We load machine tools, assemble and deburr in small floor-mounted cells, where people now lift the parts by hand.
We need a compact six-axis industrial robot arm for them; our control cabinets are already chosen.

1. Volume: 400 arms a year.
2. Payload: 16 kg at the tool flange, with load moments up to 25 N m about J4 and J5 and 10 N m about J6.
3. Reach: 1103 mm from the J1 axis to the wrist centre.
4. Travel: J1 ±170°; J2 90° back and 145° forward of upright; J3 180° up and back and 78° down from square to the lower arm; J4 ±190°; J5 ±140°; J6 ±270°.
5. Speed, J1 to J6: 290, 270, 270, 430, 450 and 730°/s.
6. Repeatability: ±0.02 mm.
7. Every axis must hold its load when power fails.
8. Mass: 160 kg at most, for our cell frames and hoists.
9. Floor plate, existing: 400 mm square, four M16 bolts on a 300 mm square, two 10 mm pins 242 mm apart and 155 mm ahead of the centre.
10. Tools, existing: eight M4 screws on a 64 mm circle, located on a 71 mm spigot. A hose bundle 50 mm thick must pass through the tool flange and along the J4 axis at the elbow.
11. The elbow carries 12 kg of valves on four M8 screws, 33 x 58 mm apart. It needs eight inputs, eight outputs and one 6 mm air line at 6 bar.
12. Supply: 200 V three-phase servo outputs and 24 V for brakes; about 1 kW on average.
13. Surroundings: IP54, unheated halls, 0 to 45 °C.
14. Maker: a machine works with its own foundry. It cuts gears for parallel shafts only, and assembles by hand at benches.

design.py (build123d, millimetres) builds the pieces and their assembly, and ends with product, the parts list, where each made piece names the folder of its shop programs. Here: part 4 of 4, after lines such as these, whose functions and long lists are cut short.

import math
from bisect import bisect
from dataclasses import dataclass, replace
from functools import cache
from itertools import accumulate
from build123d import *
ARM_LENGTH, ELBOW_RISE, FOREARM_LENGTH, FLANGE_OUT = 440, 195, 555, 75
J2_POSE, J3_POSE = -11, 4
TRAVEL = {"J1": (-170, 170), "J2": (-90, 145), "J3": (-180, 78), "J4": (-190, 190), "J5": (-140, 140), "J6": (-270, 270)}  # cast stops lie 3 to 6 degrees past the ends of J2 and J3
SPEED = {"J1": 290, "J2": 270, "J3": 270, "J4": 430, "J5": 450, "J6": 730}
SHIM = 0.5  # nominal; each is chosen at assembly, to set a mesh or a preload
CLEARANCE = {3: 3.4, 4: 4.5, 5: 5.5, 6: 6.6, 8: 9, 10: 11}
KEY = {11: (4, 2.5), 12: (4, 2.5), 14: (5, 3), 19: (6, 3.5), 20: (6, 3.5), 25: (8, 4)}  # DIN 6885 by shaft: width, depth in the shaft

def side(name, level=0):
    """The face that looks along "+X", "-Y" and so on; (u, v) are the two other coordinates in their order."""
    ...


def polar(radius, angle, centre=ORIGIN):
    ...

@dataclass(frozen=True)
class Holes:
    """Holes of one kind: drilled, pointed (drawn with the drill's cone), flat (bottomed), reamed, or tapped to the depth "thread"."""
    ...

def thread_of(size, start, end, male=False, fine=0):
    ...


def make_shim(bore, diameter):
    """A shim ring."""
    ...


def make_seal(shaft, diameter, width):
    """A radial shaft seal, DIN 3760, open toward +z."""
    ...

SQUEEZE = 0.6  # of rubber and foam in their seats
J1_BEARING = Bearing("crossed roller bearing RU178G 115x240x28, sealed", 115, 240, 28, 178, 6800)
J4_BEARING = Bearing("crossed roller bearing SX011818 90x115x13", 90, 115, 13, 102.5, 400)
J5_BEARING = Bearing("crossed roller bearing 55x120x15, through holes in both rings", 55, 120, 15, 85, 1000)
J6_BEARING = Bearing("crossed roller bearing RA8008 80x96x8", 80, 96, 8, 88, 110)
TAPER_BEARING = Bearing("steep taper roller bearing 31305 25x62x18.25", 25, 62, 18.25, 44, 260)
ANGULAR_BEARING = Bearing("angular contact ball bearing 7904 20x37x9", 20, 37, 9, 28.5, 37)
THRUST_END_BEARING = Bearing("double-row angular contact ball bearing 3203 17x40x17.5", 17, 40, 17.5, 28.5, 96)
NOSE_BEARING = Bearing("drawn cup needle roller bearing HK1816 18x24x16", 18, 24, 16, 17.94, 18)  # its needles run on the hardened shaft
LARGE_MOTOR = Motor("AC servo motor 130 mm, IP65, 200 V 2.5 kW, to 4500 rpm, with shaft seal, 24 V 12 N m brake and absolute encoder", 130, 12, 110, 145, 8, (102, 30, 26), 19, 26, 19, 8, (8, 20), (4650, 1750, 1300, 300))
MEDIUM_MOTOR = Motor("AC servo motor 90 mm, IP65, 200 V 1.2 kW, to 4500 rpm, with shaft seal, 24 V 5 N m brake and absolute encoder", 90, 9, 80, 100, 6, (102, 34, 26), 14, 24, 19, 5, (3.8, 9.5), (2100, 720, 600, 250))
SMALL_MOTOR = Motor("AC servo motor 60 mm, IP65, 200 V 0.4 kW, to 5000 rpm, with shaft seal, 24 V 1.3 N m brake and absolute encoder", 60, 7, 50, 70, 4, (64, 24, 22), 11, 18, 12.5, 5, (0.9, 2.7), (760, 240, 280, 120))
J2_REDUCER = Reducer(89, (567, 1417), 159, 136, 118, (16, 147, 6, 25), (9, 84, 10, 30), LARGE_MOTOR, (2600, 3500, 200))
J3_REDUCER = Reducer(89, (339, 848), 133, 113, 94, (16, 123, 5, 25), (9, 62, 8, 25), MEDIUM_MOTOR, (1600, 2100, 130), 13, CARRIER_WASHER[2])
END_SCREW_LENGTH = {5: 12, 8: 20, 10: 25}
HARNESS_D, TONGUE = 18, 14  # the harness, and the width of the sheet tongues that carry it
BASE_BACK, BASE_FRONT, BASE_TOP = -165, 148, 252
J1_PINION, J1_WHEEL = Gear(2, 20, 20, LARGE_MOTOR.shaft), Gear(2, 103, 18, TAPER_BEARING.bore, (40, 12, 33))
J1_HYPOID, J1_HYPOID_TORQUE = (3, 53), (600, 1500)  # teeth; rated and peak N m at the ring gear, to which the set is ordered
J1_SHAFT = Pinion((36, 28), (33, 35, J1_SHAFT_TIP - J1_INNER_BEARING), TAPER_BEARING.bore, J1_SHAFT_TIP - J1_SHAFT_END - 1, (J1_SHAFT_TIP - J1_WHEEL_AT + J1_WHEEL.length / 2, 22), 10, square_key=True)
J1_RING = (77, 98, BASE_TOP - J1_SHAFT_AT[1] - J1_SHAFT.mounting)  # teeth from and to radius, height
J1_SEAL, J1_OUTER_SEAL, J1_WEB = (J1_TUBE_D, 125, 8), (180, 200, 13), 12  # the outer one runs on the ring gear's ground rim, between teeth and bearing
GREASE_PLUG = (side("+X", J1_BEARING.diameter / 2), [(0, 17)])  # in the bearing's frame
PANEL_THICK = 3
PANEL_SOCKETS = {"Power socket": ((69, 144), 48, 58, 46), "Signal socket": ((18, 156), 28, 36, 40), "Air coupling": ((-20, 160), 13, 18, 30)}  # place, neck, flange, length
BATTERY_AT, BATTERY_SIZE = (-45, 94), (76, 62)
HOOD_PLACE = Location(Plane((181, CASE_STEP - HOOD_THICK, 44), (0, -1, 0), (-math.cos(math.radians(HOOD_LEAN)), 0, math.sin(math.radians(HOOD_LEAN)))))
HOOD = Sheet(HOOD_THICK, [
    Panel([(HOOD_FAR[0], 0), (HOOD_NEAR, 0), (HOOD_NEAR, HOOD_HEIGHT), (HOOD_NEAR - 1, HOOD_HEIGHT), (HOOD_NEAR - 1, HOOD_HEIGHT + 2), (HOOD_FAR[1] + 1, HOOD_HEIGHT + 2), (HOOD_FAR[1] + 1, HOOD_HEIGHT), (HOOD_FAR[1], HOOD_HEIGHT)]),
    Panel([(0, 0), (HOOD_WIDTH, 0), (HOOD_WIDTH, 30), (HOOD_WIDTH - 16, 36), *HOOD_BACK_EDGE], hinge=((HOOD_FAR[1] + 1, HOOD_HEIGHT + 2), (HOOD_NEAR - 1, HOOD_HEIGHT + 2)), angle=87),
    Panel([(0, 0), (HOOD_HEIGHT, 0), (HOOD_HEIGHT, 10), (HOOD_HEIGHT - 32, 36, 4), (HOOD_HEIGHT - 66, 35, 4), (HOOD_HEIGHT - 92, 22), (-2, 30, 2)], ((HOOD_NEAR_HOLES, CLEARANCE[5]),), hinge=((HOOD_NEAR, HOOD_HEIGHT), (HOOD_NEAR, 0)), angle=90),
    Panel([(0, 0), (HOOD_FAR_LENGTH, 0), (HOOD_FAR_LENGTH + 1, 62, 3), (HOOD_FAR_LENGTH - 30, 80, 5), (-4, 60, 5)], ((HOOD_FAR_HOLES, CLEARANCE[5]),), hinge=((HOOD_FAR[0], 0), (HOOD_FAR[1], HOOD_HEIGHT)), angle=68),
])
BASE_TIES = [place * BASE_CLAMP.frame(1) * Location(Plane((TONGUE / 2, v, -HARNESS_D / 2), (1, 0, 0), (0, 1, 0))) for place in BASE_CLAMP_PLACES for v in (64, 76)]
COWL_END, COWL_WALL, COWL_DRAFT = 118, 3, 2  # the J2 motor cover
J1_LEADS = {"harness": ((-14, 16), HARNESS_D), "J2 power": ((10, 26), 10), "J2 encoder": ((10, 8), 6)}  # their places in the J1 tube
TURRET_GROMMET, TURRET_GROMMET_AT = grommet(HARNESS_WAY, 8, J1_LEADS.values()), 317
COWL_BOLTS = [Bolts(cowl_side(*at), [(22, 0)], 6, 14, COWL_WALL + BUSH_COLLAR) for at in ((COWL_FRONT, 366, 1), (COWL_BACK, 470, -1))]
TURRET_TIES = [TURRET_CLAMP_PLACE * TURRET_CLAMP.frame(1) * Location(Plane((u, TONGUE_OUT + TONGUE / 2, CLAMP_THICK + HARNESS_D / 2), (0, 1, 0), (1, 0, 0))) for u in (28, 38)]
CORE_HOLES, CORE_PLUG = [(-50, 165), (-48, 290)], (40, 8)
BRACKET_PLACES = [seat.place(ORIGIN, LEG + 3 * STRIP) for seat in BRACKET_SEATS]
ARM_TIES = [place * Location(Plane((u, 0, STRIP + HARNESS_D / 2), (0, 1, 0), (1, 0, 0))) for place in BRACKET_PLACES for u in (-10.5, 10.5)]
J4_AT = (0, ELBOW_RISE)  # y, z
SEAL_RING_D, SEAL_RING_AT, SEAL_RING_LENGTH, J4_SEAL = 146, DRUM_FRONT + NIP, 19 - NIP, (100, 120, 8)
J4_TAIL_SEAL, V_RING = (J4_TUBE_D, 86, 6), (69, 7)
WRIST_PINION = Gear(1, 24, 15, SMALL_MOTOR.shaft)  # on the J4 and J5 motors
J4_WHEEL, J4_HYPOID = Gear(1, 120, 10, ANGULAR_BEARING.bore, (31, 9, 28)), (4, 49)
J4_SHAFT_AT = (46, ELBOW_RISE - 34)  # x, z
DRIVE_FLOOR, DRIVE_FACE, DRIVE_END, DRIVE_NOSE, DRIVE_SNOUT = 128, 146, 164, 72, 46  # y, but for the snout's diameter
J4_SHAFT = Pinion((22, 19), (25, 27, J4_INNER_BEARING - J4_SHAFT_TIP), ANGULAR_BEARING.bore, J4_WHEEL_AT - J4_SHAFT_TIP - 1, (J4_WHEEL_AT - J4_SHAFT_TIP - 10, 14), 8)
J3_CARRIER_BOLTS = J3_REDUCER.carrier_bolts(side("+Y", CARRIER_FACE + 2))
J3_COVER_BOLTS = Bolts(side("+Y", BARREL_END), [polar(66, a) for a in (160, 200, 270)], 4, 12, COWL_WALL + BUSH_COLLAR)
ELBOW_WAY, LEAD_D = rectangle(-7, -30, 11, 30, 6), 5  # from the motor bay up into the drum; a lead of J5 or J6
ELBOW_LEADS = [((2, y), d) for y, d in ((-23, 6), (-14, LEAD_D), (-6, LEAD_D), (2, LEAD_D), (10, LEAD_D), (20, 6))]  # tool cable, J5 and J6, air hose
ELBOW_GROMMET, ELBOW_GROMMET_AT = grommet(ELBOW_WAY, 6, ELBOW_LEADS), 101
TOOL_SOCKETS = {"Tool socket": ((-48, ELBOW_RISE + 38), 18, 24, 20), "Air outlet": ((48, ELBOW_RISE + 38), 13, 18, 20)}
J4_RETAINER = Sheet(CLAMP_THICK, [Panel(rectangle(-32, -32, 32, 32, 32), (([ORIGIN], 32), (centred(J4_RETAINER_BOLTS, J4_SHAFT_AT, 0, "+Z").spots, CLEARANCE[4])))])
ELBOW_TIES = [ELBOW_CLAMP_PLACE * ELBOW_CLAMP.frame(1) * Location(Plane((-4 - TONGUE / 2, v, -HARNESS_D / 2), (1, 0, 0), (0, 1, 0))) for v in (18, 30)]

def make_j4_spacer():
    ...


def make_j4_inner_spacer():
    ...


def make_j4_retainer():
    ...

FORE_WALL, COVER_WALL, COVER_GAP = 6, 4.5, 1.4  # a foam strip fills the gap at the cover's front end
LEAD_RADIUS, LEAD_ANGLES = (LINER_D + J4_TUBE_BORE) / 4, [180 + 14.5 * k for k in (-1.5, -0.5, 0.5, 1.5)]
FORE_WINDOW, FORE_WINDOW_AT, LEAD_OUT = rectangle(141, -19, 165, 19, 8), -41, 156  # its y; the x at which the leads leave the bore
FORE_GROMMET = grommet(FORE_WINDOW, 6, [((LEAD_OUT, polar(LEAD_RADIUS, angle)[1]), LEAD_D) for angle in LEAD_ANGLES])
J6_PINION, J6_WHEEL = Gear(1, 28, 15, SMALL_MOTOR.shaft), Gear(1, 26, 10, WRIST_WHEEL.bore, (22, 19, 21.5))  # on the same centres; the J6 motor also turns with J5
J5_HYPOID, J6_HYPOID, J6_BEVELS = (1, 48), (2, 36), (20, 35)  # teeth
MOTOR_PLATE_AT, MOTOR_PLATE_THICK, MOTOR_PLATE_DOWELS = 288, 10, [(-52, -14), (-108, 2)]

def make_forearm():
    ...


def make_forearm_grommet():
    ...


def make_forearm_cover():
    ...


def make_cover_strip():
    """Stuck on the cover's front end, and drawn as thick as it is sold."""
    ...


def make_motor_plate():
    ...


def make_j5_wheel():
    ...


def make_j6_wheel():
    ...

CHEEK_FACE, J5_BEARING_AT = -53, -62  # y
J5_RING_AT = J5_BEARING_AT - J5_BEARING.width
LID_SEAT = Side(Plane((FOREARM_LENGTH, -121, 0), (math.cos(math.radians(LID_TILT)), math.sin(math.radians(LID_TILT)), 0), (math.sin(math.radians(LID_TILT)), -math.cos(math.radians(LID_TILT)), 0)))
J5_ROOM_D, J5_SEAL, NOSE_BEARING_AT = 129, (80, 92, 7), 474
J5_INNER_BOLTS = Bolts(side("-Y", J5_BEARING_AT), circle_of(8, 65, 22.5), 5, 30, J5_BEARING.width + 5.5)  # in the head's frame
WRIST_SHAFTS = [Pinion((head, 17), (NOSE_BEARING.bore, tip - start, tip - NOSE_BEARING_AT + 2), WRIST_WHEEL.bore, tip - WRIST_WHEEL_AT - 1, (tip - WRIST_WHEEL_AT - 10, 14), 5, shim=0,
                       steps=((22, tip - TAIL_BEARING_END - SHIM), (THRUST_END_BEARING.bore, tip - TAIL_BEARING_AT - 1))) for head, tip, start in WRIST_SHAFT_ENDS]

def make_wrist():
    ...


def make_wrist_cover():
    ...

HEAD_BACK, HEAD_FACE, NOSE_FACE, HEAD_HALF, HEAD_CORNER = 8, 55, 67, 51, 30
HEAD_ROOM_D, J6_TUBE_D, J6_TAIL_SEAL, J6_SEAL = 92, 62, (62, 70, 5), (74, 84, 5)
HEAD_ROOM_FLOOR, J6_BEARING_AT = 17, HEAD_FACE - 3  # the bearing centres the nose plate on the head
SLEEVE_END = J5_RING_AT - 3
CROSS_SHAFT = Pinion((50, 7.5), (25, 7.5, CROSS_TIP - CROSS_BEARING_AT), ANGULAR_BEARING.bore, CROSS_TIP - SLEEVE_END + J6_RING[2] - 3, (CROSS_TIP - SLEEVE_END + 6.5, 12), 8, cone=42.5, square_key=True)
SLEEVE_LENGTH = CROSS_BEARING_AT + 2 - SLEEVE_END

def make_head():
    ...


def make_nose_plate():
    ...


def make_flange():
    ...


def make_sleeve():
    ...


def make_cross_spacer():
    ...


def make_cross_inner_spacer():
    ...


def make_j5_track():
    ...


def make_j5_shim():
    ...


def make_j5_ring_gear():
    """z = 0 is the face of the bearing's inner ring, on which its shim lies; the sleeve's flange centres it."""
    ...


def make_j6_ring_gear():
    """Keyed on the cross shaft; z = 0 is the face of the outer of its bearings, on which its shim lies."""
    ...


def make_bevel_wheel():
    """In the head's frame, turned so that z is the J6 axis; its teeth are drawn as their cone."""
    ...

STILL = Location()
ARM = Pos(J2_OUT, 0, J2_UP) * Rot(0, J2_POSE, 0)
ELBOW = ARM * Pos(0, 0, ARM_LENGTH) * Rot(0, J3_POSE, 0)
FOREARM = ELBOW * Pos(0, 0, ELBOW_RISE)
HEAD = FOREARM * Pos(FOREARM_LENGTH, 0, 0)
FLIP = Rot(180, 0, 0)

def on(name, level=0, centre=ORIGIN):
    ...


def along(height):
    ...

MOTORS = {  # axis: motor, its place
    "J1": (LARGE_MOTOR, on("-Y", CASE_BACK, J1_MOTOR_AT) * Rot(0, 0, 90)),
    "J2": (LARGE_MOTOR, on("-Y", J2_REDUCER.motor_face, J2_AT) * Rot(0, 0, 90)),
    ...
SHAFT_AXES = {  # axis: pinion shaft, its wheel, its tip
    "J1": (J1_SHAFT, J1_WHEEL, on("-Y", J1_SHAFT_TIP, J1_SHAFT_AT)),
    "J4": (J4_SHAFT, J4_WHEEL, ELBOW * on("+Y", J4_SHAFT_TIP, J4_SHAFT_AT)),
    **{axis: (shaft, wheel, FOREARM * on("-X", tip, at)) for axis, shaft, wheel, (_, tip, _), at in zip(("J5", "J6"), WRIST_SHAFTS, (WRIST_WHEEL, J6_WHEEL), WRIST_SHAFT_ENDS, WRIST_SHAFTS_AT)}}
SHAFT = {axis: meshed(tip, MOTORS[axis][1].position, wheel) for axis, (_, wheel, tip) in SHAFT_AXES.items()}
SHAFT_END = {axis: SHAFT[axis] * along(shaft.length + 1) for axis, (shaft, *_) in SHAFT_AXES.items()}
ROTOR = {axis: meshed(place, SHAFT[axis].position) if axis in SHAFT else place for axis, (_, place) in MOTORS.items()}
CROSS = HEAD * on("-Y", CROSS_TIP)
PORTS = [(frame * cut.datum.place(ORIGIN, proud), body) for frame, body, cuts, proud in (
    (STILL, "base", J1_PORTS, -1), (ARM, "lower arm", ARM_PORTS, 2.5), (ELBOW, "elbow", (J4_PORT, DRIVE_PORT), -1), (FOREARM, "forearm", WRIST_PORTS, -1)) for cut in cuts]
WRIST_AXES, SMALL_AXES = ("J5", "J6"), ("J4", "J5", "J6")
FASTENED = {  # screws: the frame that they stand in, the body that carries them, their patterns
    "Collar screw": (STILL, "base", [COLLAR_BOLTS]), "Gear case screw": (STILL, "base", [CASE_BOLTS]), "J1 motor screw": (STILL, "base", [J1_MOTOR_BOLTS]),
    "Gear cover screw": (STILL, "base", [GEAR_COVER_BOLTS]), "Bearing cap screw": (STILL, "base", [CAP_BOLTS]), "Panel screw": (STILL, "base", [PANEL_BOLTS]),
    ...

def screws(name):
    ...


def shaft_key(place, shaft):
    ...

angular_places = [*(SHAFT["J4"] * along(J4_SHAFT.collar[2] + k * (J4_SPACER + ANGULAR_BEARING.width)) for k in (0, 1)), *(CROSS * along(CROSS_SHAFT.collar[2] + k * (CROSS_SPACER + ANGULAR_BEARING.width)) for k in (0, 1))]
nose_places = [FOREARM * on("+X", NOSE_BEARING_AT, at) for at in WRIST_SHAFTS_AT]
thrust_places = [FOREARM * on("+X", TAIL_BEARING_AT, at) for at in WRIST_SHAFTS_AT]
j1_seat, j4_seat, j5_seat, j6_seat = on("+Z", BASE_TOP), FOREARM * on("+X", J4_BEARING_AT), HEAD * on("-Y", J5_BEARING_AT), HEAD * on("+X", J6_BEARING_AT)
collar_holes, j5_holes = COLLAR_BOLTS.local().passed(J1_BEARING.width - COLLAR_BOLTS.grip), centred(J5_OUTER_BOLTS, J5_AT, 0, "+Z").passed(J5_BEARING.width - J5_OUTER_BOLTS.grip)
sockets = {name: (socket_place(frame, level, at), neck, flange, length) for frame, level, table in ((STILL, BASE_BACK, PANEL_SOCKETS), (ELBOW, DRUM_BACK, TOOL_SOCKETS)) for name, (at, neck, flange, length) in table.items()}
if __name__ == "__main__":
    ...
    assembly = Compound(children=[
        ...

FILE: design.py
        angular_places[0] * along(ANGULAR_BEARING.width) * make_j4_spacer(),  # J4 spacer-1
        angular_places[0] * along(ANGULAR_BEARING.width) * make_j4_inner_spacer(),  # J4 inner spacer-1
        *[place * make_shim(ANGULAR_BEARING.bore, 28) for place in (angular_places[0] * along(-SHIM), angular_places[2] * along(-SHIM), angular_places[3] * along(ANGULAR_BEARING.width))],  # Shaft shim
        ELBOW * on("-Y", DRIVE_FLOOR + J4_RETAINER.thickness, J4_SHAFT_AT) * make_j4_retainer(),  # J4 retainer-1
        *[place * ANGULAR_BEARING.inner() for place in angular_places],  # Angular bearing inner ring
        *[place * ANGULAR_BEARING.outer() for place in angular_places],  # Angular bearing outer ring
        FOREARM * make_forearm(),  # Forearm-1
        FOREARM * on("-Y", FORE_WINDOW_AT) * make_forearm_grommet(),  # Forearm grommet-1
        FOREARM * make_forearm_cover(),  # Forearm cover-1
        FOREARM * make_cover_strip(),  # Forearm cover strip-1
        FOREARM * on("+X", MOTOR_PLATE_AT) * make_motor_plate(),  # Motor plate-1
        FOREARM * make_wrist(),  # Wrist body-1
        FOREARM * LID_SEAT.place() * make_wrist_cover(),  # Wrist cover-1
        SHAFT["J5"] * WRIST_SHAFTS[0].shaft(),  # J5 hypoid pinion-1
        SHAFT["J6"] * WRIST_SHAFTS[1].shaft(),  # J6 hypoid pinion-1
        *[shaft_key(SHAFT[axis], SHAFT_AXES[axis][0]) for axis in WRIST_AXES],  # Wrist wheel key
        SHAFT_END["J5"] * FLIP * make_j5_wheel(),  # J5 wheel-1
        SHAFT_END["J6"] * FLIP * make_j6_wheel(),  # J6 wheel-1
        *[place * along(THRUST_END_BEARING.width) * make_shim(THRUST_END_BEARING.bore, 24) for place in thrust_places],  # Wrist shim
        *[place * along(-SHIM) * make_shim(32, THRUST_END_BEARING.diameter) for place in thrust_places],  # Tail bearing shim
        *[place * NOSE_BEARING.outer() for place in nose_places],  # Nose bearing outer ring
        *[place * THRUST_END_BEARING.inner() for place in thrust_places],  # Tail bearing inner ring
        *[place * THRUST_END_BEARING.outer() for place in thrust_places],  # Tail bearing outer ring
        j5_seat * J5_BEARING.outer(j5_holes),  # J5 bearing outer ring-1
        j5_seat * J5_BEARING.inner([Holes(side("-Z"), J5_INNER_BOLTS.spots, CLEARANCE[5], J5_BEARING.width)]),  # J5 bearing inner ring-1
        HEAD * on("-Y", CHEEK_FACE - 1) * make_seal(*J5_SEAL),  # J5 seal-1
        HEAD * on("-Y", -HEAD_HALF - 0.5) * make_j5_track(),  # J5 seal track-1
        HEAD * on("-Y", J5_RING_AT) * make_j5_shim(),  # J5 ring gear shim-1
        HEAD * on("-Y", J5_RING_AT) * make_j5_ring_gear(),  # J5 hypoid ring gear-1
        HEAD * make_head(),  # Head-1
        HEAD * on("-Y", SLEEVE_END + SLEEVE_LENGTH) * make_sleeve(),  # Cross shaft sleeve-1
        angular_places[2] * along(ANGULAR_BEARING.width) * make_cross_spacer(),  # Cross shaft spacer-1
        angular_places[2] * along(ANGULAR_BEARING.width) * make_cross_inner_spacer(),  # Cross shaft inner spacer-1
        CROSS * CROSS_SHAFT.shaft(),  # Bevel pinion-1
        shaft_key(CROSS, CROSS_SHAFT),  # Cross shaft key-1
        HEAD * on("-Y", SLEEVE_END) * make_j6_ring_gear(),  # J6 hypoid ring gear-1
        HEAD * on("+X", HEAD_ROOM_FLOOR - J6_TAIL_SEAL[2] - 1) * make_seal(*J6_TAIL_SEAL),  # J6 tail seal-1
        HEAD * on("+X", HEAD_FACE) * make_nose_plate(),  # Nose plate-1
        HEAD * on("-X", NOSE_FACE) * make_seal(*J6_SEAL),  # J6 seal-1
        j6_seat * J6_BEARING.outer(),  # J6 bearing outer ring-1
        j6_seat * J6_BEARING.inner(),  # J6 bearing inner ring-1
        HEAD * on("+X") * make_bevel_wheel(),  # Bevel wheel-1
        HEAD * on("+X") * make_flange(),  # Tool flange-1
        *screws("Collar screw"),  # Collar screw
        *screws("Gear case screw"),  # Gear case screw
        *screws("J1 motor screw"),  # J1 motor screw
        *screws("Gear cover screw"),  # Gear cover screw
        *screws("Bearing cap screw"),  # Bearing cap screw
        *screws("Panel screw"),  # Panel screw
        *screws("Battery case screw"),  # Battery case screw
        *screws("Base clamp screw"),  # Base clamp screw
        *screws("Earth screw"),  # Earth screw
        *screws("Hood plate screw"),  # Hood plate screw
        *screws("Hood screw"),  # Hood screw
        *screws("J1 ring gear screw"),  # J1 ring gear screw
        *screws("J2 carrier screw"),  # J2 carrier screw
        *screws("J2 motor screw"),  # J2 motor screw
        *screws("J2 cover screw"),  # J2 cover screw
        *screws("Turret pad screw"),  # Turret pad screw
        *screws("Turret clamp screw"),  # Turret clamp screw
        *screws("J2 case screw"),  # J2 case screw
        *screws("J3 case screw"),  # J3 case screw
        *screws("Bracket screw"),  # Bracket screw
        *screws("J3 carrier screw"),  # J3 carrier screw
        *screws("J3 motor screw"),  # J3 motor screw
        *screws("J3 cover screw"),  # J3 cover screw
        *screws("Seal ring screw"),  # Seal ring screw
        *screws("Bulkhead screw"),  # Bulkhead screw
        *screws("Back plate screw"),  # Back plate screw
        *screws("J4 housing screw"),  # J4 housing screw
        *screws("J4 motor screw"),  # J4 motor screw
        *screws("J4 retainer screw"),  # J4 retainer screw
        *screws("J4 cover screw"),  # J4 cover screw
        *screws("Elbow clamp screw"),  # Elbow clamp screw
        *screws("J4 ring gear screw"),  # J4 ring gear screw
        *screws("Wrist motor screw"),  # Wrist motor screw
        *screws("Wrist rear screw"),  # Wrist rear screw
        *screws("Wrist front screw"),  # Wrist front screw
        *screws("Motor plate screw"),  # Motor plate screw
        *screws("Forearm cover screw"),  # Forearm cover screw
        *screws("Wrist cover screw"),  # Wrist cover screw
        *screws("J5 bearing screw"),  # J5 bearing screw
        *screws("J5 ring gear screw"),  # J5 ring gear screw
        *screws("Nose screw"),  # Nose screw
        *screws("Bevel wheel screw"),  # Bevel wheel screw
    ])

    # ------------------------------------------------------------ What each piece is
    YELLOW, BLACK, DARK = "#ffe600 paint", "#1b1c1f paint", "blackened steel"
    CAST_ALUMINIUM, GEAR_STEEL, STEEL, SHEET_STEEL = "aluminium A356", "case-hardening steel 16MnCr5", "steel C45", "steel DC01"
    PLATE, SHIM_STEEL = "mild steel S235", "stainless steel 304"

    made = {
        "Base": ("cast iron", BLACK), "J1 gear case": (CAST_ALUMINIUM, BLACK), "J1 gear cover": (CAST_ALUMINIUM, BLACK), "J1 bearing cap": ("aluminium 6061-T6", "#101113 paint"),
        "J1 motor hood": (SHEET_STEEL, "#26282c paint"), "Hood plate": (SHEET_STEEL, BLACK), "Connector panel": (SHEET_STEEL, BLACK), "J1 guard tube": (STEEL, DARK), "J1 hub": (STEEL, DARK),
        "J1 motor pinion": (GEAR_STEEL, "steel"), "J1 wheel": (GEAR_STEEL, "steel"), "J1 spacer": (STEEL, "steel"), "J1 ring gear shim": (SHIM_STEEL, "stainless steel"), "Base clamp": (PLATE, "zinc steel"),
        "Turret": ("ductile iron", YELLOW), "J2 motor cover": ("ABS", "#ffe600 plastic"), "Turret clamp": (PLATE, BLACK),
        "Lower arm": (CAST_ALUMINIUM, YELLOW), "Harness bracket": (SHEET_STEEL, BLACK),
        "Elbow housing": (CAST_ALUMINIUM, YELLOW), "J3 motor cover": ("ABS", "#ffe600 plastic"), "Elbow clamp": (PLATE, BLACK), "Back plate": (SHEET_STEEL, BLACK),
        "J4 bulkhead": ("aluminium 6061-T6", "aluminium"), "J4 seal ring": (STEEL, DARK), "J4 guard tube": (STEEL, DARK), "J4 drive housing": (CAST_ALUMINIUM, "#2c2d31 paint"),
        "J4 drive cover": (CAST_ALUMINIUM, "#2c2d31 paint"), "J4 wheel": (GEAR_STEEL, "steel"), "J4 spacer": (STEEL, "steel"), "J4 retainer": ("structural steel S355", "zinc steel"), "Wrist motor pinion": (GEAR_STEEL, "steel"), "J6 motor pinion": (GEAR_STEEL, "steel"),
        "J4 inner spacer": (STEEL, "steel"), "J4 seal track": (STEEL, "steel"), "J4 journal shim": (SHIM_STEEL, "stainless steel"),
        "J5 seal track": (STEEL, "steel"), "J5 ring gear shim": (SHIM_STEEL, "stainless steel"), "Cross shaft inner spacer": (STEEL, "steel"),
        "Forearm": (CAST_ALUMINIUM, YELLOW), "Forearm cover": (CAST_ALUMINIUM, YELLOW), "Motor plate": ("aluminium 6061-T6", "aluminium"),
        "Wrist body": (CAST_ALUMINIUM, "#121315 paint"), "Wrist cover": (CAST_ALUMINIUM, "#121315 paint"), "J5 wheel": (GEAR_STEEL, "steel"), "J6 wheel": (GEAR_STEEL, "steel"), "J4 liner": ("aluminium 6061-T6", "aluminium"),
        **{f"{link} grommet": ("rubber NBR", "black rubber") for link in ("Turret", "Elbow", "Forearm")},
        "Head": (CAST_ALUMINIUM, "#121315 paint"), "Cross shaft sleeve": (STEEL, "steel"), "Cross shaft spacer": (STEEL, "steel"), "Nose plate": (STEEL, DARK), "Tool flange": ("alloy steel 42CrMo4", DARK)}
    pieces = {name: {"folder": name.lower().replace(" ", "_"), "material": material, "finish": finish} for name, (material, finish) in made.items()}

    def buy(name, what, finish="steel", material="steel", **more):
        pieces[name] = {"bought": what, "finish": finish, "material": material, **more}

    for name, (_, _, (bolts, *_)) in FASTENED.items():
        buy(name, f"ISO4762 M{bolts.size}x{bolts.length}", DARK)
    for size, length in END_SCREW_LENGTH.items():
        buy(f"End screw M{size}", f"ISO4762 M{size}x{length}", DARK)
        buy(f"End washer M{size}", f"thick washer DIN {7349 if size == 5 else 6340}, {size} mm")
    for size, motor in (("Large", LARGE_MOTOR), ("Medium", MEDIUM_MOTOR), ("Small", SMALL_MOTOR)):
        for part, finish, grams in zip(("stator", "rotor", "brake", "encoder"), ("#2a2b2e paint", "steel", "#3a3b3f paint", "black plastic" if size == "Small" else "#c8102e plastic"), motor.grams):
            buy(f"{size} motor {part}", motor.name, finish, grams=grams, **({"threads": motor.threads()} if part == "rotor" else {}))
        buy(f"{size} motor key", f"parallel key DIN 6885 A, {KEY[motor.shaft][0]} wide, {motor.key} long")
    for name, shaft in (("J1 wheel key", J1_SHAFT), ("J4 wheel key", J4_SHAFT), ("Wrist wheel key", WRIST_SHAFTS[0]), ("Cross shaft key", CROSS_SHAFT)):
        buy(name, f"parallel key DIN 6885 {'B' if shaft.square_key else 'A'}, {KEY[shaft.shank][0]} wide, {shaft.key[1]} long")
    for axis, reducer in (("J2", J2_REDUCER), ("J3", J3_REDUCER)):
        buy(f"{axis} reducer case", reducer.name, DARK, grams=reducer.grams[0])
        buy(f"{axis} reducer carrier", reducer.name, DARK, grams=reducer.grams[1], threads=reducer.threads())
        buy(f"{axis} input gear", reducer.name, grams=reducer.grams[2])
        buy(f"{axis} input gear screw", f"ISO4762 M{reducer.end_bolt().size}x{reducer.end_bolt().length}", DARK)
    HYPOIDS = {"J1": J1_HYPOID, "J4": J4_HYPOID, "J5": J5_HYPOID, "J6": J6_HYPOID}
    for axis, (pinion_teeth, ring_teeth) in HYPOIDS.items():  # the shop has no hypoid or bevel generator: the sets come lapped in pairs
        what = f"hypoid reducer set {pinion_teeth}:{ring_teeth}, case-hardened, lapped pair"
        if axis == "J1":
            what += ", {} mm ring, {} mm face, {} N m, {} N m peak".format(2 * J1_RING[1], J1_RING[1] - J1_RING[0], *J1_HYPOID_TORQUE)
        buy(f"{axis} hypoid pinion", what, threads=SHAFT_AXES[axis][0].threads())
        buy(f"{axis} hypoid ring gear", what)
    bevels = f"spiral bevel reducer set {J6_BEVELS[0]}:{J6_BEVELS[1]}, case-hardened, lapped pair"
    buy("Bevel pinion", bevels, threads=CROSS_SHAFT.threads())
    buy("Bevel wheel", bevels)
    for name, bearing in (("J1", J1_BEARING), ("J4", J4_BEARING), ("J5", J5_BEARING), ("J6", J6_BEARING), ("Angular", ANGULAR_BEARING), ("Tail", THRUST_END_BEARING)):
        for ring, share in (("inner", 0.42), ("outer", 0.58)):
            buy(f"{name} bearing {ring} ring", bearing.name, DARK if name == "J1" else "steel", grams=round(share * bearing.grams))
    buy("Nose bearing outer ring", NOSE_BEARING.name, grams=NOSE_BEARING.grams)
    for name in ("Taper bearing cone", "Taper bearing cup"):
        buy(name, TAPER_BEARING.name, grams=TAPER_BEARING.grams / 2)
    for name, sizes in (("J1 seal", J1_SEAL), ("J1 outer seal", J1_OUTER_SEAL), ("J4 seal", J4_SEAL), ("J4 tail seal", J4_TAIL_SEAL), ("J5 seal", J5_SEAL), ("J6 seal", J6_SEAL), ("J6 tail seal", J6_TAIL_SEAL)):
        buy(name, "radial shaft seal {}x{}x{}".format(*sizes), "#7a4036 rubber", "rubber FKM")
    SOCKET_NAMES = {"Power socket": "keyed round socket, shell 32, 250 V, 7 pins of 40 A and 28 of 22 A", "Signal socket": "keyed round socket, 48 pins, 24 V 2 A", "Air coupling": "bulkhead air coupling for 6 mm hose, 6 bar",
                    "Tool socket": "keyed round socket, 24 pins, 24 V 2 A", "Air outlet": "bulkhead push-in air fitting for 6 mm hose, 6 bar"}
    for name, (_, neck, *_) in sockets.items():
        thread = {"d": neck, "pitch": 1, "from": (0, 0, 0)}
        buy(name, SOCKET_NAMES[name], "#3a3b3f paint", "aluminium", threads=[{**thread, "male": True, "to": (0, 0, -14)}])
        buy(f"{name} nut", f"thin lock nut M{neck}x1", "nickel", "brass", threads=[{**thread, "male": False, "to": (0, 0, 5)}])
    buy("Battery case", "panel battery case with four 1.5 V C cells, 6 V", "black plastic", "ABS", grams=380)
    buy("Oil plug", "screw plug DIN 908 M10x1 with seal ring", DARK, threads=[thread_of(10, (0, 0, 0), (0, 0, -8), male=True, fine=1)])
    buy("Port plug", "taper plug DIN 906 M8x1, coated with sealant", DARK, threads=[thread_of(8, (0, 0, 0), (0, 0, -8), male=True, fine=1)])
    buy("Grease plug", "low-head seal bolt M6x8", DARK, threads=[thread_of(6, (0, 0, 0), (0, 0, -8), male=True)])
    pieces["J1 bearing outer ring"]["threads"] = [thread_of(6, *(GREASE_PLUG[0].point(*GREASE_PLUG[1], depth) for depth in (0, -12)))]
    buy("Edge trim", "edge trim, 1.5 mm channel, 250 long", "black rubber", "rubber EPDM")
    buy("Liner seal", "V-ring seal V-60A", "black rubber", "rubber NBR")
    buy("Forearm cover strip", f"self-adhesive closed-cell foam strip, {COVER_WALL} x {COVER_GAP + SQUEEZE:g}", "black rubber", "foam")
    buy("J3 carrier washer", "hardened washer ISO 7089, M8, 300 HV", DARK)
    buy("Earth washer", "ISO7089 M6", "zinc steel")
    buy("Dowel", "ISO2338 6x16")
    buy("Turret dowel", "ISO2338 8x24")
    buy("Core plug", f"core plug DIN 443, {CORE_PLUG[0]} mm", YELLOW)
    for name in ("Cable tie", "Clamp tie"):
        buy(name, "cable tie 4 x 200", "black plastic", "PA6", flexible=True)
    for name, sizes in (("J1 pinion shim", "25x35"), ("J1 preload shim", "50x62"), ("J4 ring gear shim", "90x100"), ("Shaft shim", "20x28"), ("Wrist shim", "17x24"), ("Tail bearing shim", "32x40")):
        buy(name, f"shim ring {sizes}x{SHIM}")
    for name, bolts in (("J2 cover bush", COWL_BOLTS[0]), ("J3 cover bush", J3_COVER_BOLTS)):
        buy(name, f"collared steel bush for M{bolts.size}, {COWL_WALL} long", DARK)

    # ------------------------------------------------------------ What moves as one
    def copies(*names):
        """Copies by name; a plain name is its only copy, a screw's name all of them."""
        out = []
        for name in names:
            count = sum(len(bolts.spots) for bolts in FASTENED[name][2]) if name in FASTENED else 1
            out += [name] if name.rpartition("-")[2].isdigit() else [f"{name}-{k + 1}" for k in range(count)]
        return out

    def motor_parts(axis):
        size, k = {"J1": ("Large", 1), "J2": ("Large", 2), "J3": ("Medium", 1), "J4": ("Small", 1), "J5": ("Small", 2), "J6": ("Small", 3)}[axis]
        return {part: f"{size} motor {part}-{k}" for part in ("stator", "rotor", "brake", "encoder", "key")}

    def housed(axis):
        return [motor_parts(axis)[part] for part in ("stator", "brake", "encoder")]

    def end(size, k):
        return [f"End washer M{size}-{k}", f"End screw M{size}-{k}"]

    def rings(name, k=1):
        return [f"{name} bearing inner ring-{k}", f"{name} bearing outer ring-{k}"]

    ON_ROTOR = {"J1": ["J1 motor pinion-1", *end(8, 1)], "J2": copies("J2 input gear", "J2 input gear screw"), "J3": copies("J3 input gear", "J3 input gear screw"),
                **{axis: [pinion, *end(5, k)] for k, (axis, pinion) in enumerate(zip(SMALL_AXES, ("Wrist motor pinion-1", "Wrist motor pinion-2", "J6 motor pinion-1")), 1)}}
    J3_BUSHES = [f"J3 cover bush-{k + 1}" for k in range(len(J3_COVER_BOLTS.spots))]
    J3_WASHERS = [f"J3 carrier washer-{k + 1}" for k in range(len(J3_CARRIER_BOLTS.spots))]
    bodies = {
        "base": ["Base-1"],
        "turret": copies("Turret", "J1 hub", "J1 seal", "J1 bearing inner ring", "J1 ring gear shim", "J1 hypoid ring gear", "Turret dowel", "J2 motor cover", "J2 cover bush-1", "J2 cover bush-2", "Turret clamp",
                         "Clamp tie-5", "Clamp tie-6", "Turret grommet", "J2 reducer carrier", *housed("J2")),
        "lower arm": copies("Lower arm", "J2 reducer case", "J3 reducer case", "Core plug-1", "Core plug-2", "Harness bracket-1", "Harness bracket-2", *(f"Cable tie-{k}" for k in range(1, 5))),
        "elbow": copies("Elbow housing", "J3 reducer carrier", "J3 motor cover", *J3_BUSHES, *J3_WASHERS, "Elbow grommet", "Elbow clamp", "Clamp tie-7", "Clamp tie-8", "Back plate", "Tool socket", "Tool socket nut", "Air outlet", "Air outlet nut", "J4 bulkhead", "J4 tail seal",
                        "J4 seal ring", "J4 seal", "J4 bearing outer ring", "J4 drive housing", "J4 drive cover", "J4 spacer", "J4 retainer", "Angular bearing outer ring-1", "Angular bearing outer ring-2", *housed("J3"), *housed("J4")),
        "forearm": copies("Forearm", "Forearm cover", "J4 seal track", "J4 bearing inner ring", "J4 ring gear shim", "J4 journal shim", "J4 hypoid ring gear", "J4 guard tube", "Motor plate", "Wrist body", "Wrist cover", *(f"Dowel-{k}" for k in range(3, 7)), "J5 bearing outer ring", "J5 seal",
                          "J4 liner", "Liner seal", "Forearm grommet", "Forearm cover strip", *(f"{name}-{k}" for name in ("Tail bearing shim", "Nose bearing outer ring", "Tail bearing outer ring") for k in (1, 2)), *housed("J5"), *housed("J6")),
        "head": copies("Head", "Grease plug-2", "Grease plug-3", "J5 seal track", "J5 bearing inner ring", "J5 ring gear shim", "J5 hypoid ring gear", "Cross shaft sleeve", "Cross shaft spacer", "Angular bearing outer ring-3", "Angular bearing outer ring-4", "J6 tail seal", "Nose plate", "J6 seal", "J6 bearing outer ring"),
        "flange": copies("Tool flange", "J6 bearing inner ring", "Bevel wheel"),
        "J1 shaft": copies("J1 hypoid pinion", "J1 pinion shim", "J1 wheel key", "J1 wheel", "J1 spacer-1", "J1 spacer-2", "Taper bearing cone-1", "Taper bearing cone-2", *end(10, 1)),
        "J4 shaft": copies("J4 hypoid pinion", "Shaft shim-1", "J4 inner spacer", "J4 wheel key", "J4 wheel", "Angular bearing inner ring-1", "Angular bearing inner ring-2", *end(8, 2)),
        **{f"{axis} shaft": [f"{axis} hypoid pinion-1", f"{axis} wheel-1", *(f"{name}-{k}" for name in ("Wrist wheel key", "Wrist shim", "Tail bearing inner ring")), *end(5, k + 3)] for k, axis in enumerate(WRIST_AXES, 1)},
        "cross shaft": copies("Bevel pinion", "Shaft shim-2", "Shaft shim-3", "Cross shaft inner spacer", "Cross shaft key", "J6 hypoid ring gear", "Angular bearing inner ring-3", "Angular bearing inner ring-4", *end(8, 3)),
        **{f"{axis} rotor": [motor_parts(axis)["rotor"], motor_parts(axis)["key"], *ON_ROTOR[axis]] for axis in MOTORS}}
    for name, (_, body, _) in FASTENED.items():
        bodies[body] += copies(name)
    for k, (_, body) in enumerate(PORTS, 1):
        bodies[body].append(f"Port plug-{k}")

    def direction(frame, way):
        return tuple(round(v, 6) for v in (frame * Pos(way)).position - frame.position)

    def hinge(name, parent, child, place, **more):
        return {"name": name, "type": "hinge", "on": parent, "moves": child, "at": tuple(place.position), "axis": direction(place, (0, 0, 1)), **more}

    LINKS = ["base", "turret", "lower arm", "elbow", "forearm", "head", "flange"]
    AXES = {"J1": j1_seat, "J2": ARM * on("+Y"), "J3": ELBOW * on("+Y"), "J4": j4_seat, "J5": HEAD * on("+Y"), "J6": j6_seat}
    CARRIED_BY = {"J1": "base", "J2": "turret", "J3": "elbow", "J4": "elbow", "J5": "forearm", "J6": "forearm"}
    POSE = {"J2": J2_POSE, "J3": J3_POSE}
    joints = [
        *(hinge(axis, LINKS[k], LINKS[k + 1], place, range=[limit - POSE.get(axis, 0) for limit in TRAVEL[axis]]) for k, (axis, place) in enumerate(AXES.items())),
        *(hinge(f"{axis} shaft", CARRIED_BY[axis], f"{axis} shaft", place) for axis, place in SHAFT.items()),
        hinge("cross shaft", "head", "cross shaft", CROSS),
        *(hinge(f"{axis} rotor", CARRIED_BY[axis], f"{axis} rotor", place) for axis, place in ROTOR.items())]

    # ------------------------------------------------------------ The drives
    SPURS = {"J1": (J1_PINION, "J1 wheel-1"), "J4": (WRIST_PINION, "J4 wheel-1"), "J5": (WRIST_PINION, "J5 wheel-1"), "J6": (J6_PINION, "J6 wheel-1")}
    spur_ratio = {axis: SHAFT_AXES[axis][1].teeth / pinion.teeth for axis, (pinion, _) in SPURS.items()}
    hypoid_ratio = {axis: ring / pinion for axis, (pinion, ring) in HYPOIDS.items()}
    bevel_ratio = J6_BEVELS[1] / J6_BEVELS[0]
    RATIO = {**{axis: spur_ratio[axis] * hypoid_ratio[axis] * (bevel_ratio if axis == "J6" else 1) for axis in SPURS}, "J2": J2_REDUCER.ratio, "J3": J3_REDUCER.ratio}
    EFFICIENCY = {"J1": 0.75, "J2": 0.8, "J3": 0.8, "J4": 0.8, "J5": 0.7, "J6": 0.72}
    LIMIT = {"J1": J1_HYPOID_TORQUE, "J2": J2_REDUCER.torque, "J3": J3_REDUCER.torque}
    couples = [
        {"follows": "cross shaft", "drive": "J6", "ratio": -bevel_ratio, "between": ["Bevel pinion-1", "Bevel wheel-1"], "unit": True},
        *({"follows": f"{axis} shaft", "drive": "cross shaft" if axis == "J6" else axis, "ratio": ratio, "between": copies(f"{axis} hypoid pinion", f"{axis} hypoid ring gear"), "unit": True} for axis, ratio in hypoid_ratio.items()),
        *({"follows": f"{axis} rotor", "drive": f"{axis} shaft", "ratio": ratio if axis in WRIST_AXES else -ratio, "between": [ON_ROTOR[axis][0], SPURS[axis][1]]} for axis, ratio in spur_ratio.items()),
        {"follows": "J2 rotor", "drive": "J2", "ratio": -RATIO["J2"], "between": copies("J2 input gear", "J2 reducer case"), "unit": True},
        {"follows": "J3 rotor", "drive": "J3", "ratio": RATIO["J3"], "between": copies("J3 input gear", "J3 reducer carrier"), "unit": True}]
    drives = [{"joint": axis, "by": [motor_parts(axis)["stator"], motor_parts(axis)["rotor"]], "speed": SPEED[axis], "brake": True, **({"with": "J5"} if axis == "J6" else {}),
               **{key: int(min(torque * RATIO[axis] * EFFICIENCY[axis], limit)) for key, torque, limit in zip(("rated", "peak"), motor.torque, LIMIT.get(axis, [math.inf] * 2))}}
              for axis, (motor, _) in MOTORS.items()]

    # The gear rooms are filled with oil through their plugs, and their flat joints and shims are sealed with liquid gasket
    # The connector panel, the battery case, the back plate and the foot are set in silicone
    joins = [
        *([f"{inner}-1", f"{outer}-1", "press"] for inner, outer in (
            ("J1 guard tube", "Base"), ("J1 seal", "J1 hub"), ("J1 outer seal", "Base"), ("J4 seal", "J4 seal ring"), ("J4 tail seal", "J4 bulkhead"), ("J5 seal", "Wrist body"), ("J6 seal", "Nose plate"), ("J6 tail seal", "Head"), ("Turret dowel", "J1 hub"), ("J5 seal track", "Head"),
            ("Turret grommet", "Turret"), ("Elbow grommet", "Elbow housing"), ("Forearm grommet", "Forearm"), ("J4 liner", "Liner seal"))),
        *([f"{name}-1", "Forearm-1", "glue"] for name in ("J4 seal track", "J4 liner")),  # retaining compound
        ["Forearm cover strip-1", "Forearm cover-1", "glue"],
        *([f"Nose bearing outer ring-{k}", "Wrist body-1", "press"] for k in (1, 2)),
        *([f"Dowel-{k}", seat, "press"] for k, seat in enumerate(["J1 gear case-1"] * 2 + ["Forearm-1"] * 2 + ["Motor plate-1"] * 2, 1)),
        *([f"Taper bearing cup-{k}", seat, "press"] for k, seat in enumerate(("J1 gear case-1", "J1 gear cover-1"), 1)),
        ["Edge trim-1", "J1 motor hood-1", "clamp"],
        *([f"Core plug-{k}", "Lower arm-1", "press"] for k in (1, 2)),
        *([f"Cable tie-{k + 1}", f"Harness bracket-{k // 2 + 1}", "tie"] for k in range(4)),
        *([f"Clamp tie-{k + 1}", ("Base clamp-1", "Base clamp-2", "Turret clamp-1", "Elbow clamp-1")[k // 2], "tie"] for k in range(8))]

    # ------------------------------------------------------------ Order of assembly
    WAYS = {"+X": (1, 0, 0), "-X": (-1, 0, 0), "+Y": (0, 1, 0), "-Y": (0, -1, 0), "+Z": (0, 0, 1), "-Z": (0, 0, -1)}

    def first(*names):
        return {"put": copies(*names)}

    def put(names, way, travel, frame=STILL):
        names = [names] if isinstance(names, str) else names
        return {"put": names if names[0][0] == "@" else copies(*names), "from": direction(frame, WAYS[way]), "travel": travel}

    def stack(way, travel, frame, *items):
        return [put(item, way, travel, frame) for item in items]

    def screwed(name):
        frame, _, patterns = FASTENED[name]
        names = iter(copies(name))
        return [{"put": [next(names) for _ in bolts.spots], "from": direction(frame, bolts.datum.normal), "travel": min(bolts.length + 40, 84)} for bolts in patterns]

    def group(name, *steps):
        return {"group": name, "steps": list(steps)}

    def tied(name, *numbers):
        return [{"put": [f"{name}-{k}"], "in_place": "tied"} for k in numbers]

    def plugged(*numbers):
        return [put(f"Port plug-{k}", "+Z", 15, PORTS[k - 1][0]) for k in numbers]

    def geared_motor(axis):
        parts, place = motor_parts(axis), ROTOR[axis]
        return group(f"{axis} motor", first(*housed(axis), parts["rotor"]), put(parts["key"], "+X", 15, place), *stack("+Z", 70, place, *ON_ROTOR[axis]))

    def socketed(name, frame):
        return [put(name, "-X", 30, frame), put(f"{name} nut", "+X", 20, frame)]

    def wrist_shaft(axis, k):
        place = SHAFT[axis]
        return group(f"{axis} shaft", first(f"{axis} hypoid pinion"), *stack("+Z", 60, place, f"Wrist shim-{k}", rings("Tail", k), f"Tail bearing shim-{k}"),
                     put(f"Wrist wheel key-{k}", "+X", 15, place), *stack("+Z", 40, place, f"{axis} wheel-1", *end(5, k + 3)))

    order = [
        first("Base"), put("J1 guard tube", "+Z", 110), put("Earth washer", "-Y", 20), *screwed("Earth screw"),
        group("turret", first("Turret"), *screwed("Turret pad screw"), put("Turret grommet", "+Z", 30),
              group("hub", first("J1 hub"), *stack("+Z", 30, STILL, "J1 seal", "Turret dowel")), group("J1 ring gear", first("J1 hypoid ring gear"), put("J1 outer seal", "+Z", 30)),
              *stack("-Z", 45, STILL, "@hub", rings("J1"), "J1 ring gear shim", "@J1 ring gear"), *screwed("J1 ring gear screw")),
        put("@turret", "+Z", 150),  # the teeth pass the outer seal's bore, then the bearing's outer ring presses the oiled seal in flush
        put([name for name in copies("Collar screw") if name != "Collar screw-11"], "+Z", 300),
        {"put": ["Collar screw-11"], "path": [(0, 0, 40), (130, 0, 0)]},
        geared_motor("J1"),
        group("J1 drive", first("J1 gear case"), put("Taper bearing cup-1", "-Y", 55), put("@J1 motor", "+Y", 80), *screwed("J1 motor screw"), put(["Dowel-1", "Dowel-2"], "-Y", 20), *plugged(1, 2)),
        put("@J1 drive", "-Y", 250), *screwed("Gear case screw"),
        group("J1 shaft", first("J1 hypoid pinion"), *stack("-Y", 130, STILL, "J1 pinion shim", "Taper bearing cone-1", "J1 spacer-1"), put("J1 wheel key", "+X", 15, SHAFT["J1"])),
        put("@J1 shaft", "-Y", 130), *stack("-Y", 90, STILL, "J1 wheel", "J1 spacer-2", "Taper bearing cone-2", *end(10, 1)),
        group("J1 gear cover", first("J1 gear cover"), *stack("+Y", 45, STILL, "J1 preload shim", "Taper bearing cup-2")),  # taper bearings come apart: each cup is pressed into its bare casting on the bench
        put("@J1 gear cover", "-Y", 70), *screwed("Gear cover screw"),
        *stack("-Y", 50, STILL, "J1 bearing cap", "Oil plug"), *screwed("Bearing cap screw"),
        put("Grease plug-1", "+X", 20), put("Turret clamp", "-Y", 12), *screwed("Turret clamp screw"),
        group("hood", first("J1 motor hood"), put("Edge trim", "+Y", 15, HOOD_PLACE * HOOD.frame(1))),
        put("@hood", "+X", 110), *screwed("Hood screw"), put("Hood plate", "-Y", 70), *screwed("Hood plate screw"),
        group("panel", first("Connector panel"), *(step for name in PANEL_SOCKETS for step in socketed(name, STILL)), put("Battery case", "-X", 80), *screwed("Battery case screw"),
              put(["Base clamp-1", "Base clamp-2"], "+X", 20), *screwed("Base clamp screw"), *tied("Clamp tie", 1, 2, 3, 4)),
        put("@panel", "-X", 110), *screwed("Panel screw"),
        group("lower arm", first("Lower arm"), *stack("+Y", 50, ARM, ["Core plug-1", "Core plug-2"], ["J2 reducer case", "J2 reducer carrier"], ["J3 reducer case", "J3 reducer carrier"]), *screwed("J2 case screw"), *screwed("J3 case screw"),
              *(put(f"Harness bracket-{k}", "+Z", 30, ARM * place) for k, place in enumerate(BRACKET_PLACES, 1)), *screwed("Bracket screw"), *plugged(3, 4)),
        put("@lower arm", "-Y", 60), *screwed("J2 carrier screw"),
        geared_motor("J2"), put("@J2 motor", "+Y", 130), *screwed("J2 motor screw"), put("J2 motor cover", "+Y", 170),
        *(put(f"J2 cover bush-{k}", "+Z", 15, bolts.datum.place()) for k, bolts in enumerate(COWL_BOLTS, 1)), *screwed("J2 cover screw"),
        put("Elbow housing", "+Y", 40), put(J3_WASHERS, "+Y", 130), *screwed("J3 carrier screw"), put("Elbow grommet", "+Z", 30, ELBOW),
        geared_motor("J3"), put("@J3 motor", "+Y", 200), *screwed("J3 motor screw"), *stack("+Y", 100, STILL, "J3 motor cover", J3_BUSHES), *screwed("J3 cover screw"),
        put("Elbow clamp", "-Y", 15), *screwed("Elbow clamp screw"),
        group("seal ring", first("J4 seal ring"), put("J4 seal", "+X", 20, ELBOW)),
        group("forearm", first("Forearm"), *stack("-X", 50, ELBOW, "J4 seal track", "@seal ring", rings("J4")), put(["Dowel-3", "Dowel-4"], "+X", 20, ELBOW), put("Forearm grommet", "-Y", 60)),
        put("@forearm", "+X", 60, ELBOW), *screwed("Seal ring screw"), *stack("-X", 130, ELBOW, "J4 ring gear shim", "J4 journal shim", "J4 hypoid ring gear", "J4 guard tube"), *screwed("J4 ring gear screw"),
        group("bulkhead", first("J4 bulkhead"), put("J4 tail seal", "+X", 20, ELBOW)), put("@bulkhead", "-X", 60, ELBOW), *screwed("Bulkhead screw"),
        put("J4 liner", "+X", 290, ELBOW), put("Liner seal", "-X", 20, ELBOW),
        group("back plate", first("Back plate"), *(step for name in TOOL_SOCKETS for step in socketed(name, ELBOW))), put("@back plate", "-X", 30, ELBOW), *screwed("Back plate screw"),
        geared_motor("J4"),
        group("J4 shaft", first("J4 hypoid pinion"), *stack("+Y", 90, ELBOW, "Shaft shim-1", rings("Angular", 1), "J4 inner spacer", "J4 spacer", rings("Angular", 2))),
        group("J4 drive", first("J4 drive housing"), put("@J4 motor", "-Y", 50), *screwed("J4 motor screw"), put("@J4 shaft", "+Y", 120), put("J4 wheel key", "+X", 8, SHAFT["J4"]),
              put("J4 retainer", "+Y", 40), *screwed("J4 retainer screw")),
        put("@J4 drive", "+Y", 150), *screwed("J4 housing screw"), *stack("+Y", 40, ELBOW, "J4 wheel", *end(8, 2), "J4 drive cover"), *screwed("J4 cover screw"), *plugged(5, 6),
        group("flange", first("Tool flange"), *stack("-X", 60, HEAD, rings("J6"), "Bevel wheel"), *screwed("Bevel wheel screw")),
        group("nose", first("Nose plate"), put("J6 seal", "+X", 20, HEAD), put("@flange", "-X", 40, HEAD)),
        group("head", first("Head"), put("J5 seal track", "-Y", 20, HEAD), *stack("+X", 60, HEAD, "J6 tail seal", "@nose"), *screwed("Nose screw"), put("Grease plug-2", "+Z", 20, HEAD), put("Grease plug-3", "-Z", 20, HEAD)),
        group("sleeve", first("Cross shaft sleeve"), put(rings("Angular", 3), "-Y", 40, HEAD)),
        group("cross shaft", first("Bevel pinion"), *stack("-Y", 60, HEAD, "Shaft shim-2", "@sleeve", "Cross shaft inner spacer", "Cross shaft spacer", rings("Angular", 4), "Shaft shim-3"), put("Cross shaft key", "+X", 20, CROSS)),
        wrist_shaft("J5", 1), wrist_shaft("J6", 2),
        group("wrist", first("Wrist body"), put(["Nose bearing outer ring-1", "Nose bearing outer ring-2"], "-X", 170, HEAD), *plugged(7, 8), *stack("-Y", 100, HEAD, "J5 seal", rings("J5")), *screwed("J5 bearing screw"), put("@head", "+Y", 30), *stack("-Y", 110, HEAD, "J5 ring gear shim", "@cross shaft", "J5 hypoid ring gear"), *screwed("J5 ring gear screw"),
              *stack("-Y", 70, HEAD, "J6 hypoid ring gear", *end(8, 3)), *stack("-X", 210, HEAD, "@J5 shaft", "@J6 shaft"), put("Wrist cover", "+Z", 20, FOREARM * LID_SEAT.place()), *screwed("Wrist cover screw")),

        put("@wrist", "+X", 50, ELBOW), *screwed("Wrist front screw"),
        geared_motor("J5"), geared_motor("J6"),
        group("wrist motors", first("Motor plate"), put(["Dowel-5", "Dowel-6"], "+X", 20, ELBOW), *stack("-X", 50, ELBOW, "@J5 motor", "@J6 motor"), *screwed("Wrist motor screw")),
        {"put": ["@wrist motors"], "path": [direction(ELBOW, (-30.6, 0, 0)), (0, -110, 0)]}, *screwed("Motor plate screw"),
        {"put": copies("Wrist rear screw"), "path": [direction(ELBOW, (-70, 0, 0)), (0, -60, 0)]},
        group("forearm cover", first("Forearm cover"), put("Forearm cover strip", "+X", 10, ELBOW)),
        put("@forearm cover", "-Y", 50), *screwed("Forearm cover screw"), *tied("Cable tie", 1, 2, 3, 4), *tied("Clamp tie", 5, 6, 7, 8)]

    # ------------------------------------------------------------ Cables
    # Rails, all from the cabinet through the base's two sockets:
    #   motor power, 200 V three-phase from the six-axis amplifier: J1, J2 11.5 A (29 A peak), J3 6 A (15 A), J4 to J6 2.5 A (7.5 A), each with its earth core
    #   brakes, 24 V from the safety board's brake output: J1, J2 0.9 A, J3 0.6 A, J4 to J6 0.3 A, two cores in each motor's power cable
    #   encoders, 5 V 0.3 A each from the amplifier's feedback input, backed up at 6 V by the battery case
    #   tool lines, 24 V 2 A with eight inputs and eight outputs to the tool socket; air, 6 bar, to the outlet beside it
    # The stop buttons on cabinet and pendant open two channels that cut the amplifier's power and drop all six brakes.
    # Breaker and fuses of every rail are in the cabinet; the base has an earth screw of its own.
    # From the base to the elbow the sleeve holds the lines of J3 to J6 and of the tool as loose cores, with the air hose; it is drawn as one cable
    # Each lead is gripped on both sides of the joint that twists it: by ties in the base, and by grommets in turret, elbow and forearm.
    FRAMES = dict(zip(LINKS, (STILL, STILL, ARM, ELBOW, FOREARM)))

    def via(body, point, way):
        return [body, tuple((FRAMES[body] * Pos(point)).position), direction(FRAMES[body], Vector(way).normalized())]

    def at_tie(body, place, way):
        return [body, tuple((FRAMES[body] * place).position), direction(FRAMES[body] * place, (0, 0, way))]

    def from_socket(name):
        body, place = "base" if name in PANEL_SOCKETS else "elbow", sockets[name][0]
        return [body, tuple((place * along(-14)).position), direction(place, (0, 0, -1 if body == "base" else 1))]

    def to_motor(axis, k):
        motor, place = MOTORS[axis]
        mouth, way = motor.socket(k)
        return [CARRIED_BY[axis], tuple((place * Pos(mouth)).position), direction(place, -way)]

    def cable(d, *through, finish="black rubber"):
        return {"d": d, "finish": finish, "through": list(through)}

    def up_the_tube(lead, ties, aside=0):
        """From a base clamp through J1 and the turret's grommet."""
        (x, y), _ = J1_LEADS[lead]
        start, top = ties[1].position + (0, aside, 0), Vector(x, y, 200)
        du, dv, dw = top - start
        return [*(at_tie("base", Pos(0, aside, 0) * place, 1) for place in ties), via("base", start + (0.71 * du, 0.5 * dv, 0.29 * dw), (du, 1.4 * dv, dw)), via("base", top, (0, 0, 1)),
                via("turret", (x, y, TURRET_GROMMET_AT + TURRET_GROMMET.thickness), (0, 0, 1))]

    def up_the_elbow(k):
        """From the sleeve's end through the elbow's grommet."""
        (x, y), _ = ELBOW_LEADS[k]
        return [via("elbow", sleeve_end, (-0.5, 0, 0.9)), via("elbow", (89, 3, 100), (-0.8, -0.6, 0)), via("elbow", (68, -14, 84), (-0.5, -0.3, -0.8)), via("elbow", (42, -16, 65), (-1, 0.2, -0.1)),
                *(via("elbow", (x, y, ELBOW_GROMMET_AT + h), (0, 0, 1)) for h in (0, ELBOW_GROMMET.thickness))]

    def through_j4(angle, start=-10, length=149, bow=105, steps=12):
        """Round the liner in a bow, which the turn of J4 draws straight; then out through the forearm's grommet."""
        points = [via("elbow", (-2, *polar(39, angle + 15, J4_AT)), (0.4, *polar(1, angle - 85)))]
        for k in range(2, steps + 1):
            phase = math.pi * k / steps
            here, rate = angle - bow * math.sin(phase) ** 2, -math.radians(bow) * math.pi * math.sin(2 * phase) * LEAD_RADIUS / length
            (y, z), fixed = polar(LEAD_RADIUS, here), 2 * k < steps
            points.append(via("elbow" if fixed else "forearm", (start + length * k / steps, y, z + ELBOW_RISE * fixed), (1, *polar(rate, here + 90))))
        return [*points, via("forearm", (LEAD_OUT, FORE_WINDOW_AT - FORE_GROMMET.thickness / 2, z), (0.3, -1, 0))]

    sleeve_start, sleeve_branch, sleeve_end = at_tie("base", BASE_TIES[0], 1), (124, -8, 54), (110, 14, 84)
    cables = [
        cable(HARNESS_D, *up_the_tube("harness", BASE_TIES[:2]), via("turret", (-40, 11, 383), (-0.78, -0.03, 0.62)), via("turret", (-115, -17, 442), (-0.62, -0.72, 0.31)),
              via("turret", (-144, -90, 432), (-0.02, -0.85, -0.53)), via("turret", (-100, -144, 374), (0.86, -0.23, -0.47)), at_tie("turret", TURRET_TIES[1], -1), at_tie("turret", TURRET_TIES[0], -1),
              via("turret", (79, -216, 355), (0.37, -0.79, 0.49)), via("turret", (73, -266, 405), (-0.47, -0.42, 0.77)), via("lower arm", (-69, -247, 39), (-0.57, 0.71, 0.41)),
              *(at_tie("lower arm", place, 1) for place in ARM_TIES[:2]), via("lower arm", (-118, -186, 232), (0.06, 0, 1)), *(at_tie("lower arm", place, 1) for place in ARM_TIES[2:]),
              via("lower arm", (-106, -202, 391), (0.33, -0.49, 0.81)), via("lower arm", (-32, -225, 441), (0.98, 0.11, 0.16)), via("elbow", (104, -157, 32), (0.72, 0.66, 0.21)),
              *(at_tie("elbow", place, 1) for place in ELBOW_TIES), via("elbow", sleeve_branch, (-0.25, 0.79, 0.56)), via("elbow", sleeve_end, (-0.41, 0.28, 0.87))),
        *(cable(d, from_socket(name), [*sleeve_start[:2], way], finish=finish) for d, name, way, finish in (
            (10, "Power socket", (1, -0.6, -0.2), "black rubber"), (9, "Signal socket", (1, 0.1, -0.3), "black rubber"), (6, "Air coupling", (1, 0.4, -0.2), "blue plastic"))),
        cable(4, via("base", (BASE_BACK + BATTERY_SIZE[1] - PANEL_THICK, *BATTERY_AT), (1, 0, 0)), via("base", (-85, -20, 124), (0, 0.6, 0.8)), via("base", (-116, 6, 148), (-1, 0.4, 0.3)), [*from_socket("Signal socket")[:2], (-1, 0, 0)]),
        *(cable(d, from_socket(name), via("base", at, way), to_motor("J1", k)) for k, (d, name, at, way) in enumerate(((11, "Power socket", (-70, 82, 110), (0.8, -0.2, -0.55)), (6, "Signal socket", (-70, 4, 116), (0.9, 0.1, -0.3))))),
        cable(J1_LEADS["J2 power"][1], from_socket("Power socket"), *up_the_tube("J2 power", BASE_TIES[2:], 3), via("turret", (-10, 36, 372), (-0.5, 0.5, 0.6)), via("turret", (-14, 87, 422), (0.6, 0.6, 0.5)), to_motor("J2", 0)),
        cable(J1_LEADS["J2 encoder"][1], from_socket("Signal socket"), *up_the_tube("J2 encoder", BASE_TIES[2:], -5), via("turret", (-1, 26, 379), (-0.3, 0.6, 0.8)), via("turret", (-15, 56, 417), (-0.3, 0.6, 0.8)), to_motor("J2", 1)),
        cable(7, via("elbow", sleeve_branch, (-0.6, 0.8, 0)), via("elbow", (91, 41, 48), (-0.4, 0.9, -0.3)), via("elbow", (76, 76, 30), (-0.4, 0.8, -0.5)), to_motor("J3", 0)),
        cable(5, via("elbow", sleeve_branch, (-0.6, 0.8, 0)), via("elbow", (97, 34, 50), (-0.5, 0.9, -0.2)), via("elbow", (78, 72, 26), (-0.2, 0.6, -0.7)), to_motor("J3", 1)),
        *(cable(LEAD_D, via("elbow", sleeve_branch, (-0.7, -0.6, 0.4)), via("elbow", (76 + 14 * k, -26, 80), (-0.7, 0.2, 0.6)), to_motor("J4", k)) for k in (0, 1)),
        *(cable(LEAD_D, *up_the_elbow(k + 1), *through_j4(LEAD_ANGLES[k]), to_motor("J5", k)) for k in (0, 1)),
        *(cable(LEAD_D, *up_the_elbow(k + 3), *through_j4(LEAD_ANGLES[k + 2]), via("forearm", (154, -80 + 14 * k, -28), (0, -0.65, -0.75)), to_motor("J6", k)) for k in (0, 1)),
        *(cable(ELBOW_LEADS[k][1], *up_the_elbow(k), via("elbow", (2, 56 * way, 168), (0, 0.3 * way, 1)), via("elbow", (8, 58 * way, 215), (0, -0.4 * way, 0.9)), from_socket(name), finish=finish)
          for k, way, name, finish in ((0, -1, "Tool socket", "black rubber"), (5, 1, "Air outlet", "blue plastic")))]

    product = {
        "name": "Six-axis industrial robot arm, 16 kg, 1103 mm",
        "yearly": 400,
        "pieces": pieces,
        "bodies": bodies,
        "joins": joins,
        "joints": joints,
        "couples": couples,
        "drives": drives,
        "tools": [{"on": "Tool flange-1", "at": tuple((HEAD * Pos(FLANGE_OUT, 0, 0)).position), "payload_kg": 16}],
        "cables": cables,
        "order": order,
        "show": [
            {"move": {"J1": 60, "J2": 50, "J3": -15, "J5": 62}, "seconds": 1.3},
            {"move": {"J2": 15, "J3": -25, "J5": 90, "J6": 135}, "seconds": 0.9},
            {"move": {"J1": -70, "J4": 100, "J5": 40, "J6": -140}, "seconds": 1.6},
            {"move": {"J2": 55, "J3": -20, "J4": 0, "J5": 62}, "seconds": 1.1},
            {"move": {"J1": 0, "J2": 0, "J3": 0, "J5": 0, "J6": 0}, "seconds": 1.3}],
        "stands": False,
        "mounted": ["Base-1"],
        "spec": {"grams": 140000, "volts": 200, "watts": 1000, "ip": 54, "mates": [["Base-1", "holes 300"], ["Tool flange-1", "PCD 64"]],
                 "loads": [{"on": "Tool flange-1", "newtons": 157, "way": (0, 0, -1)}]},
    }
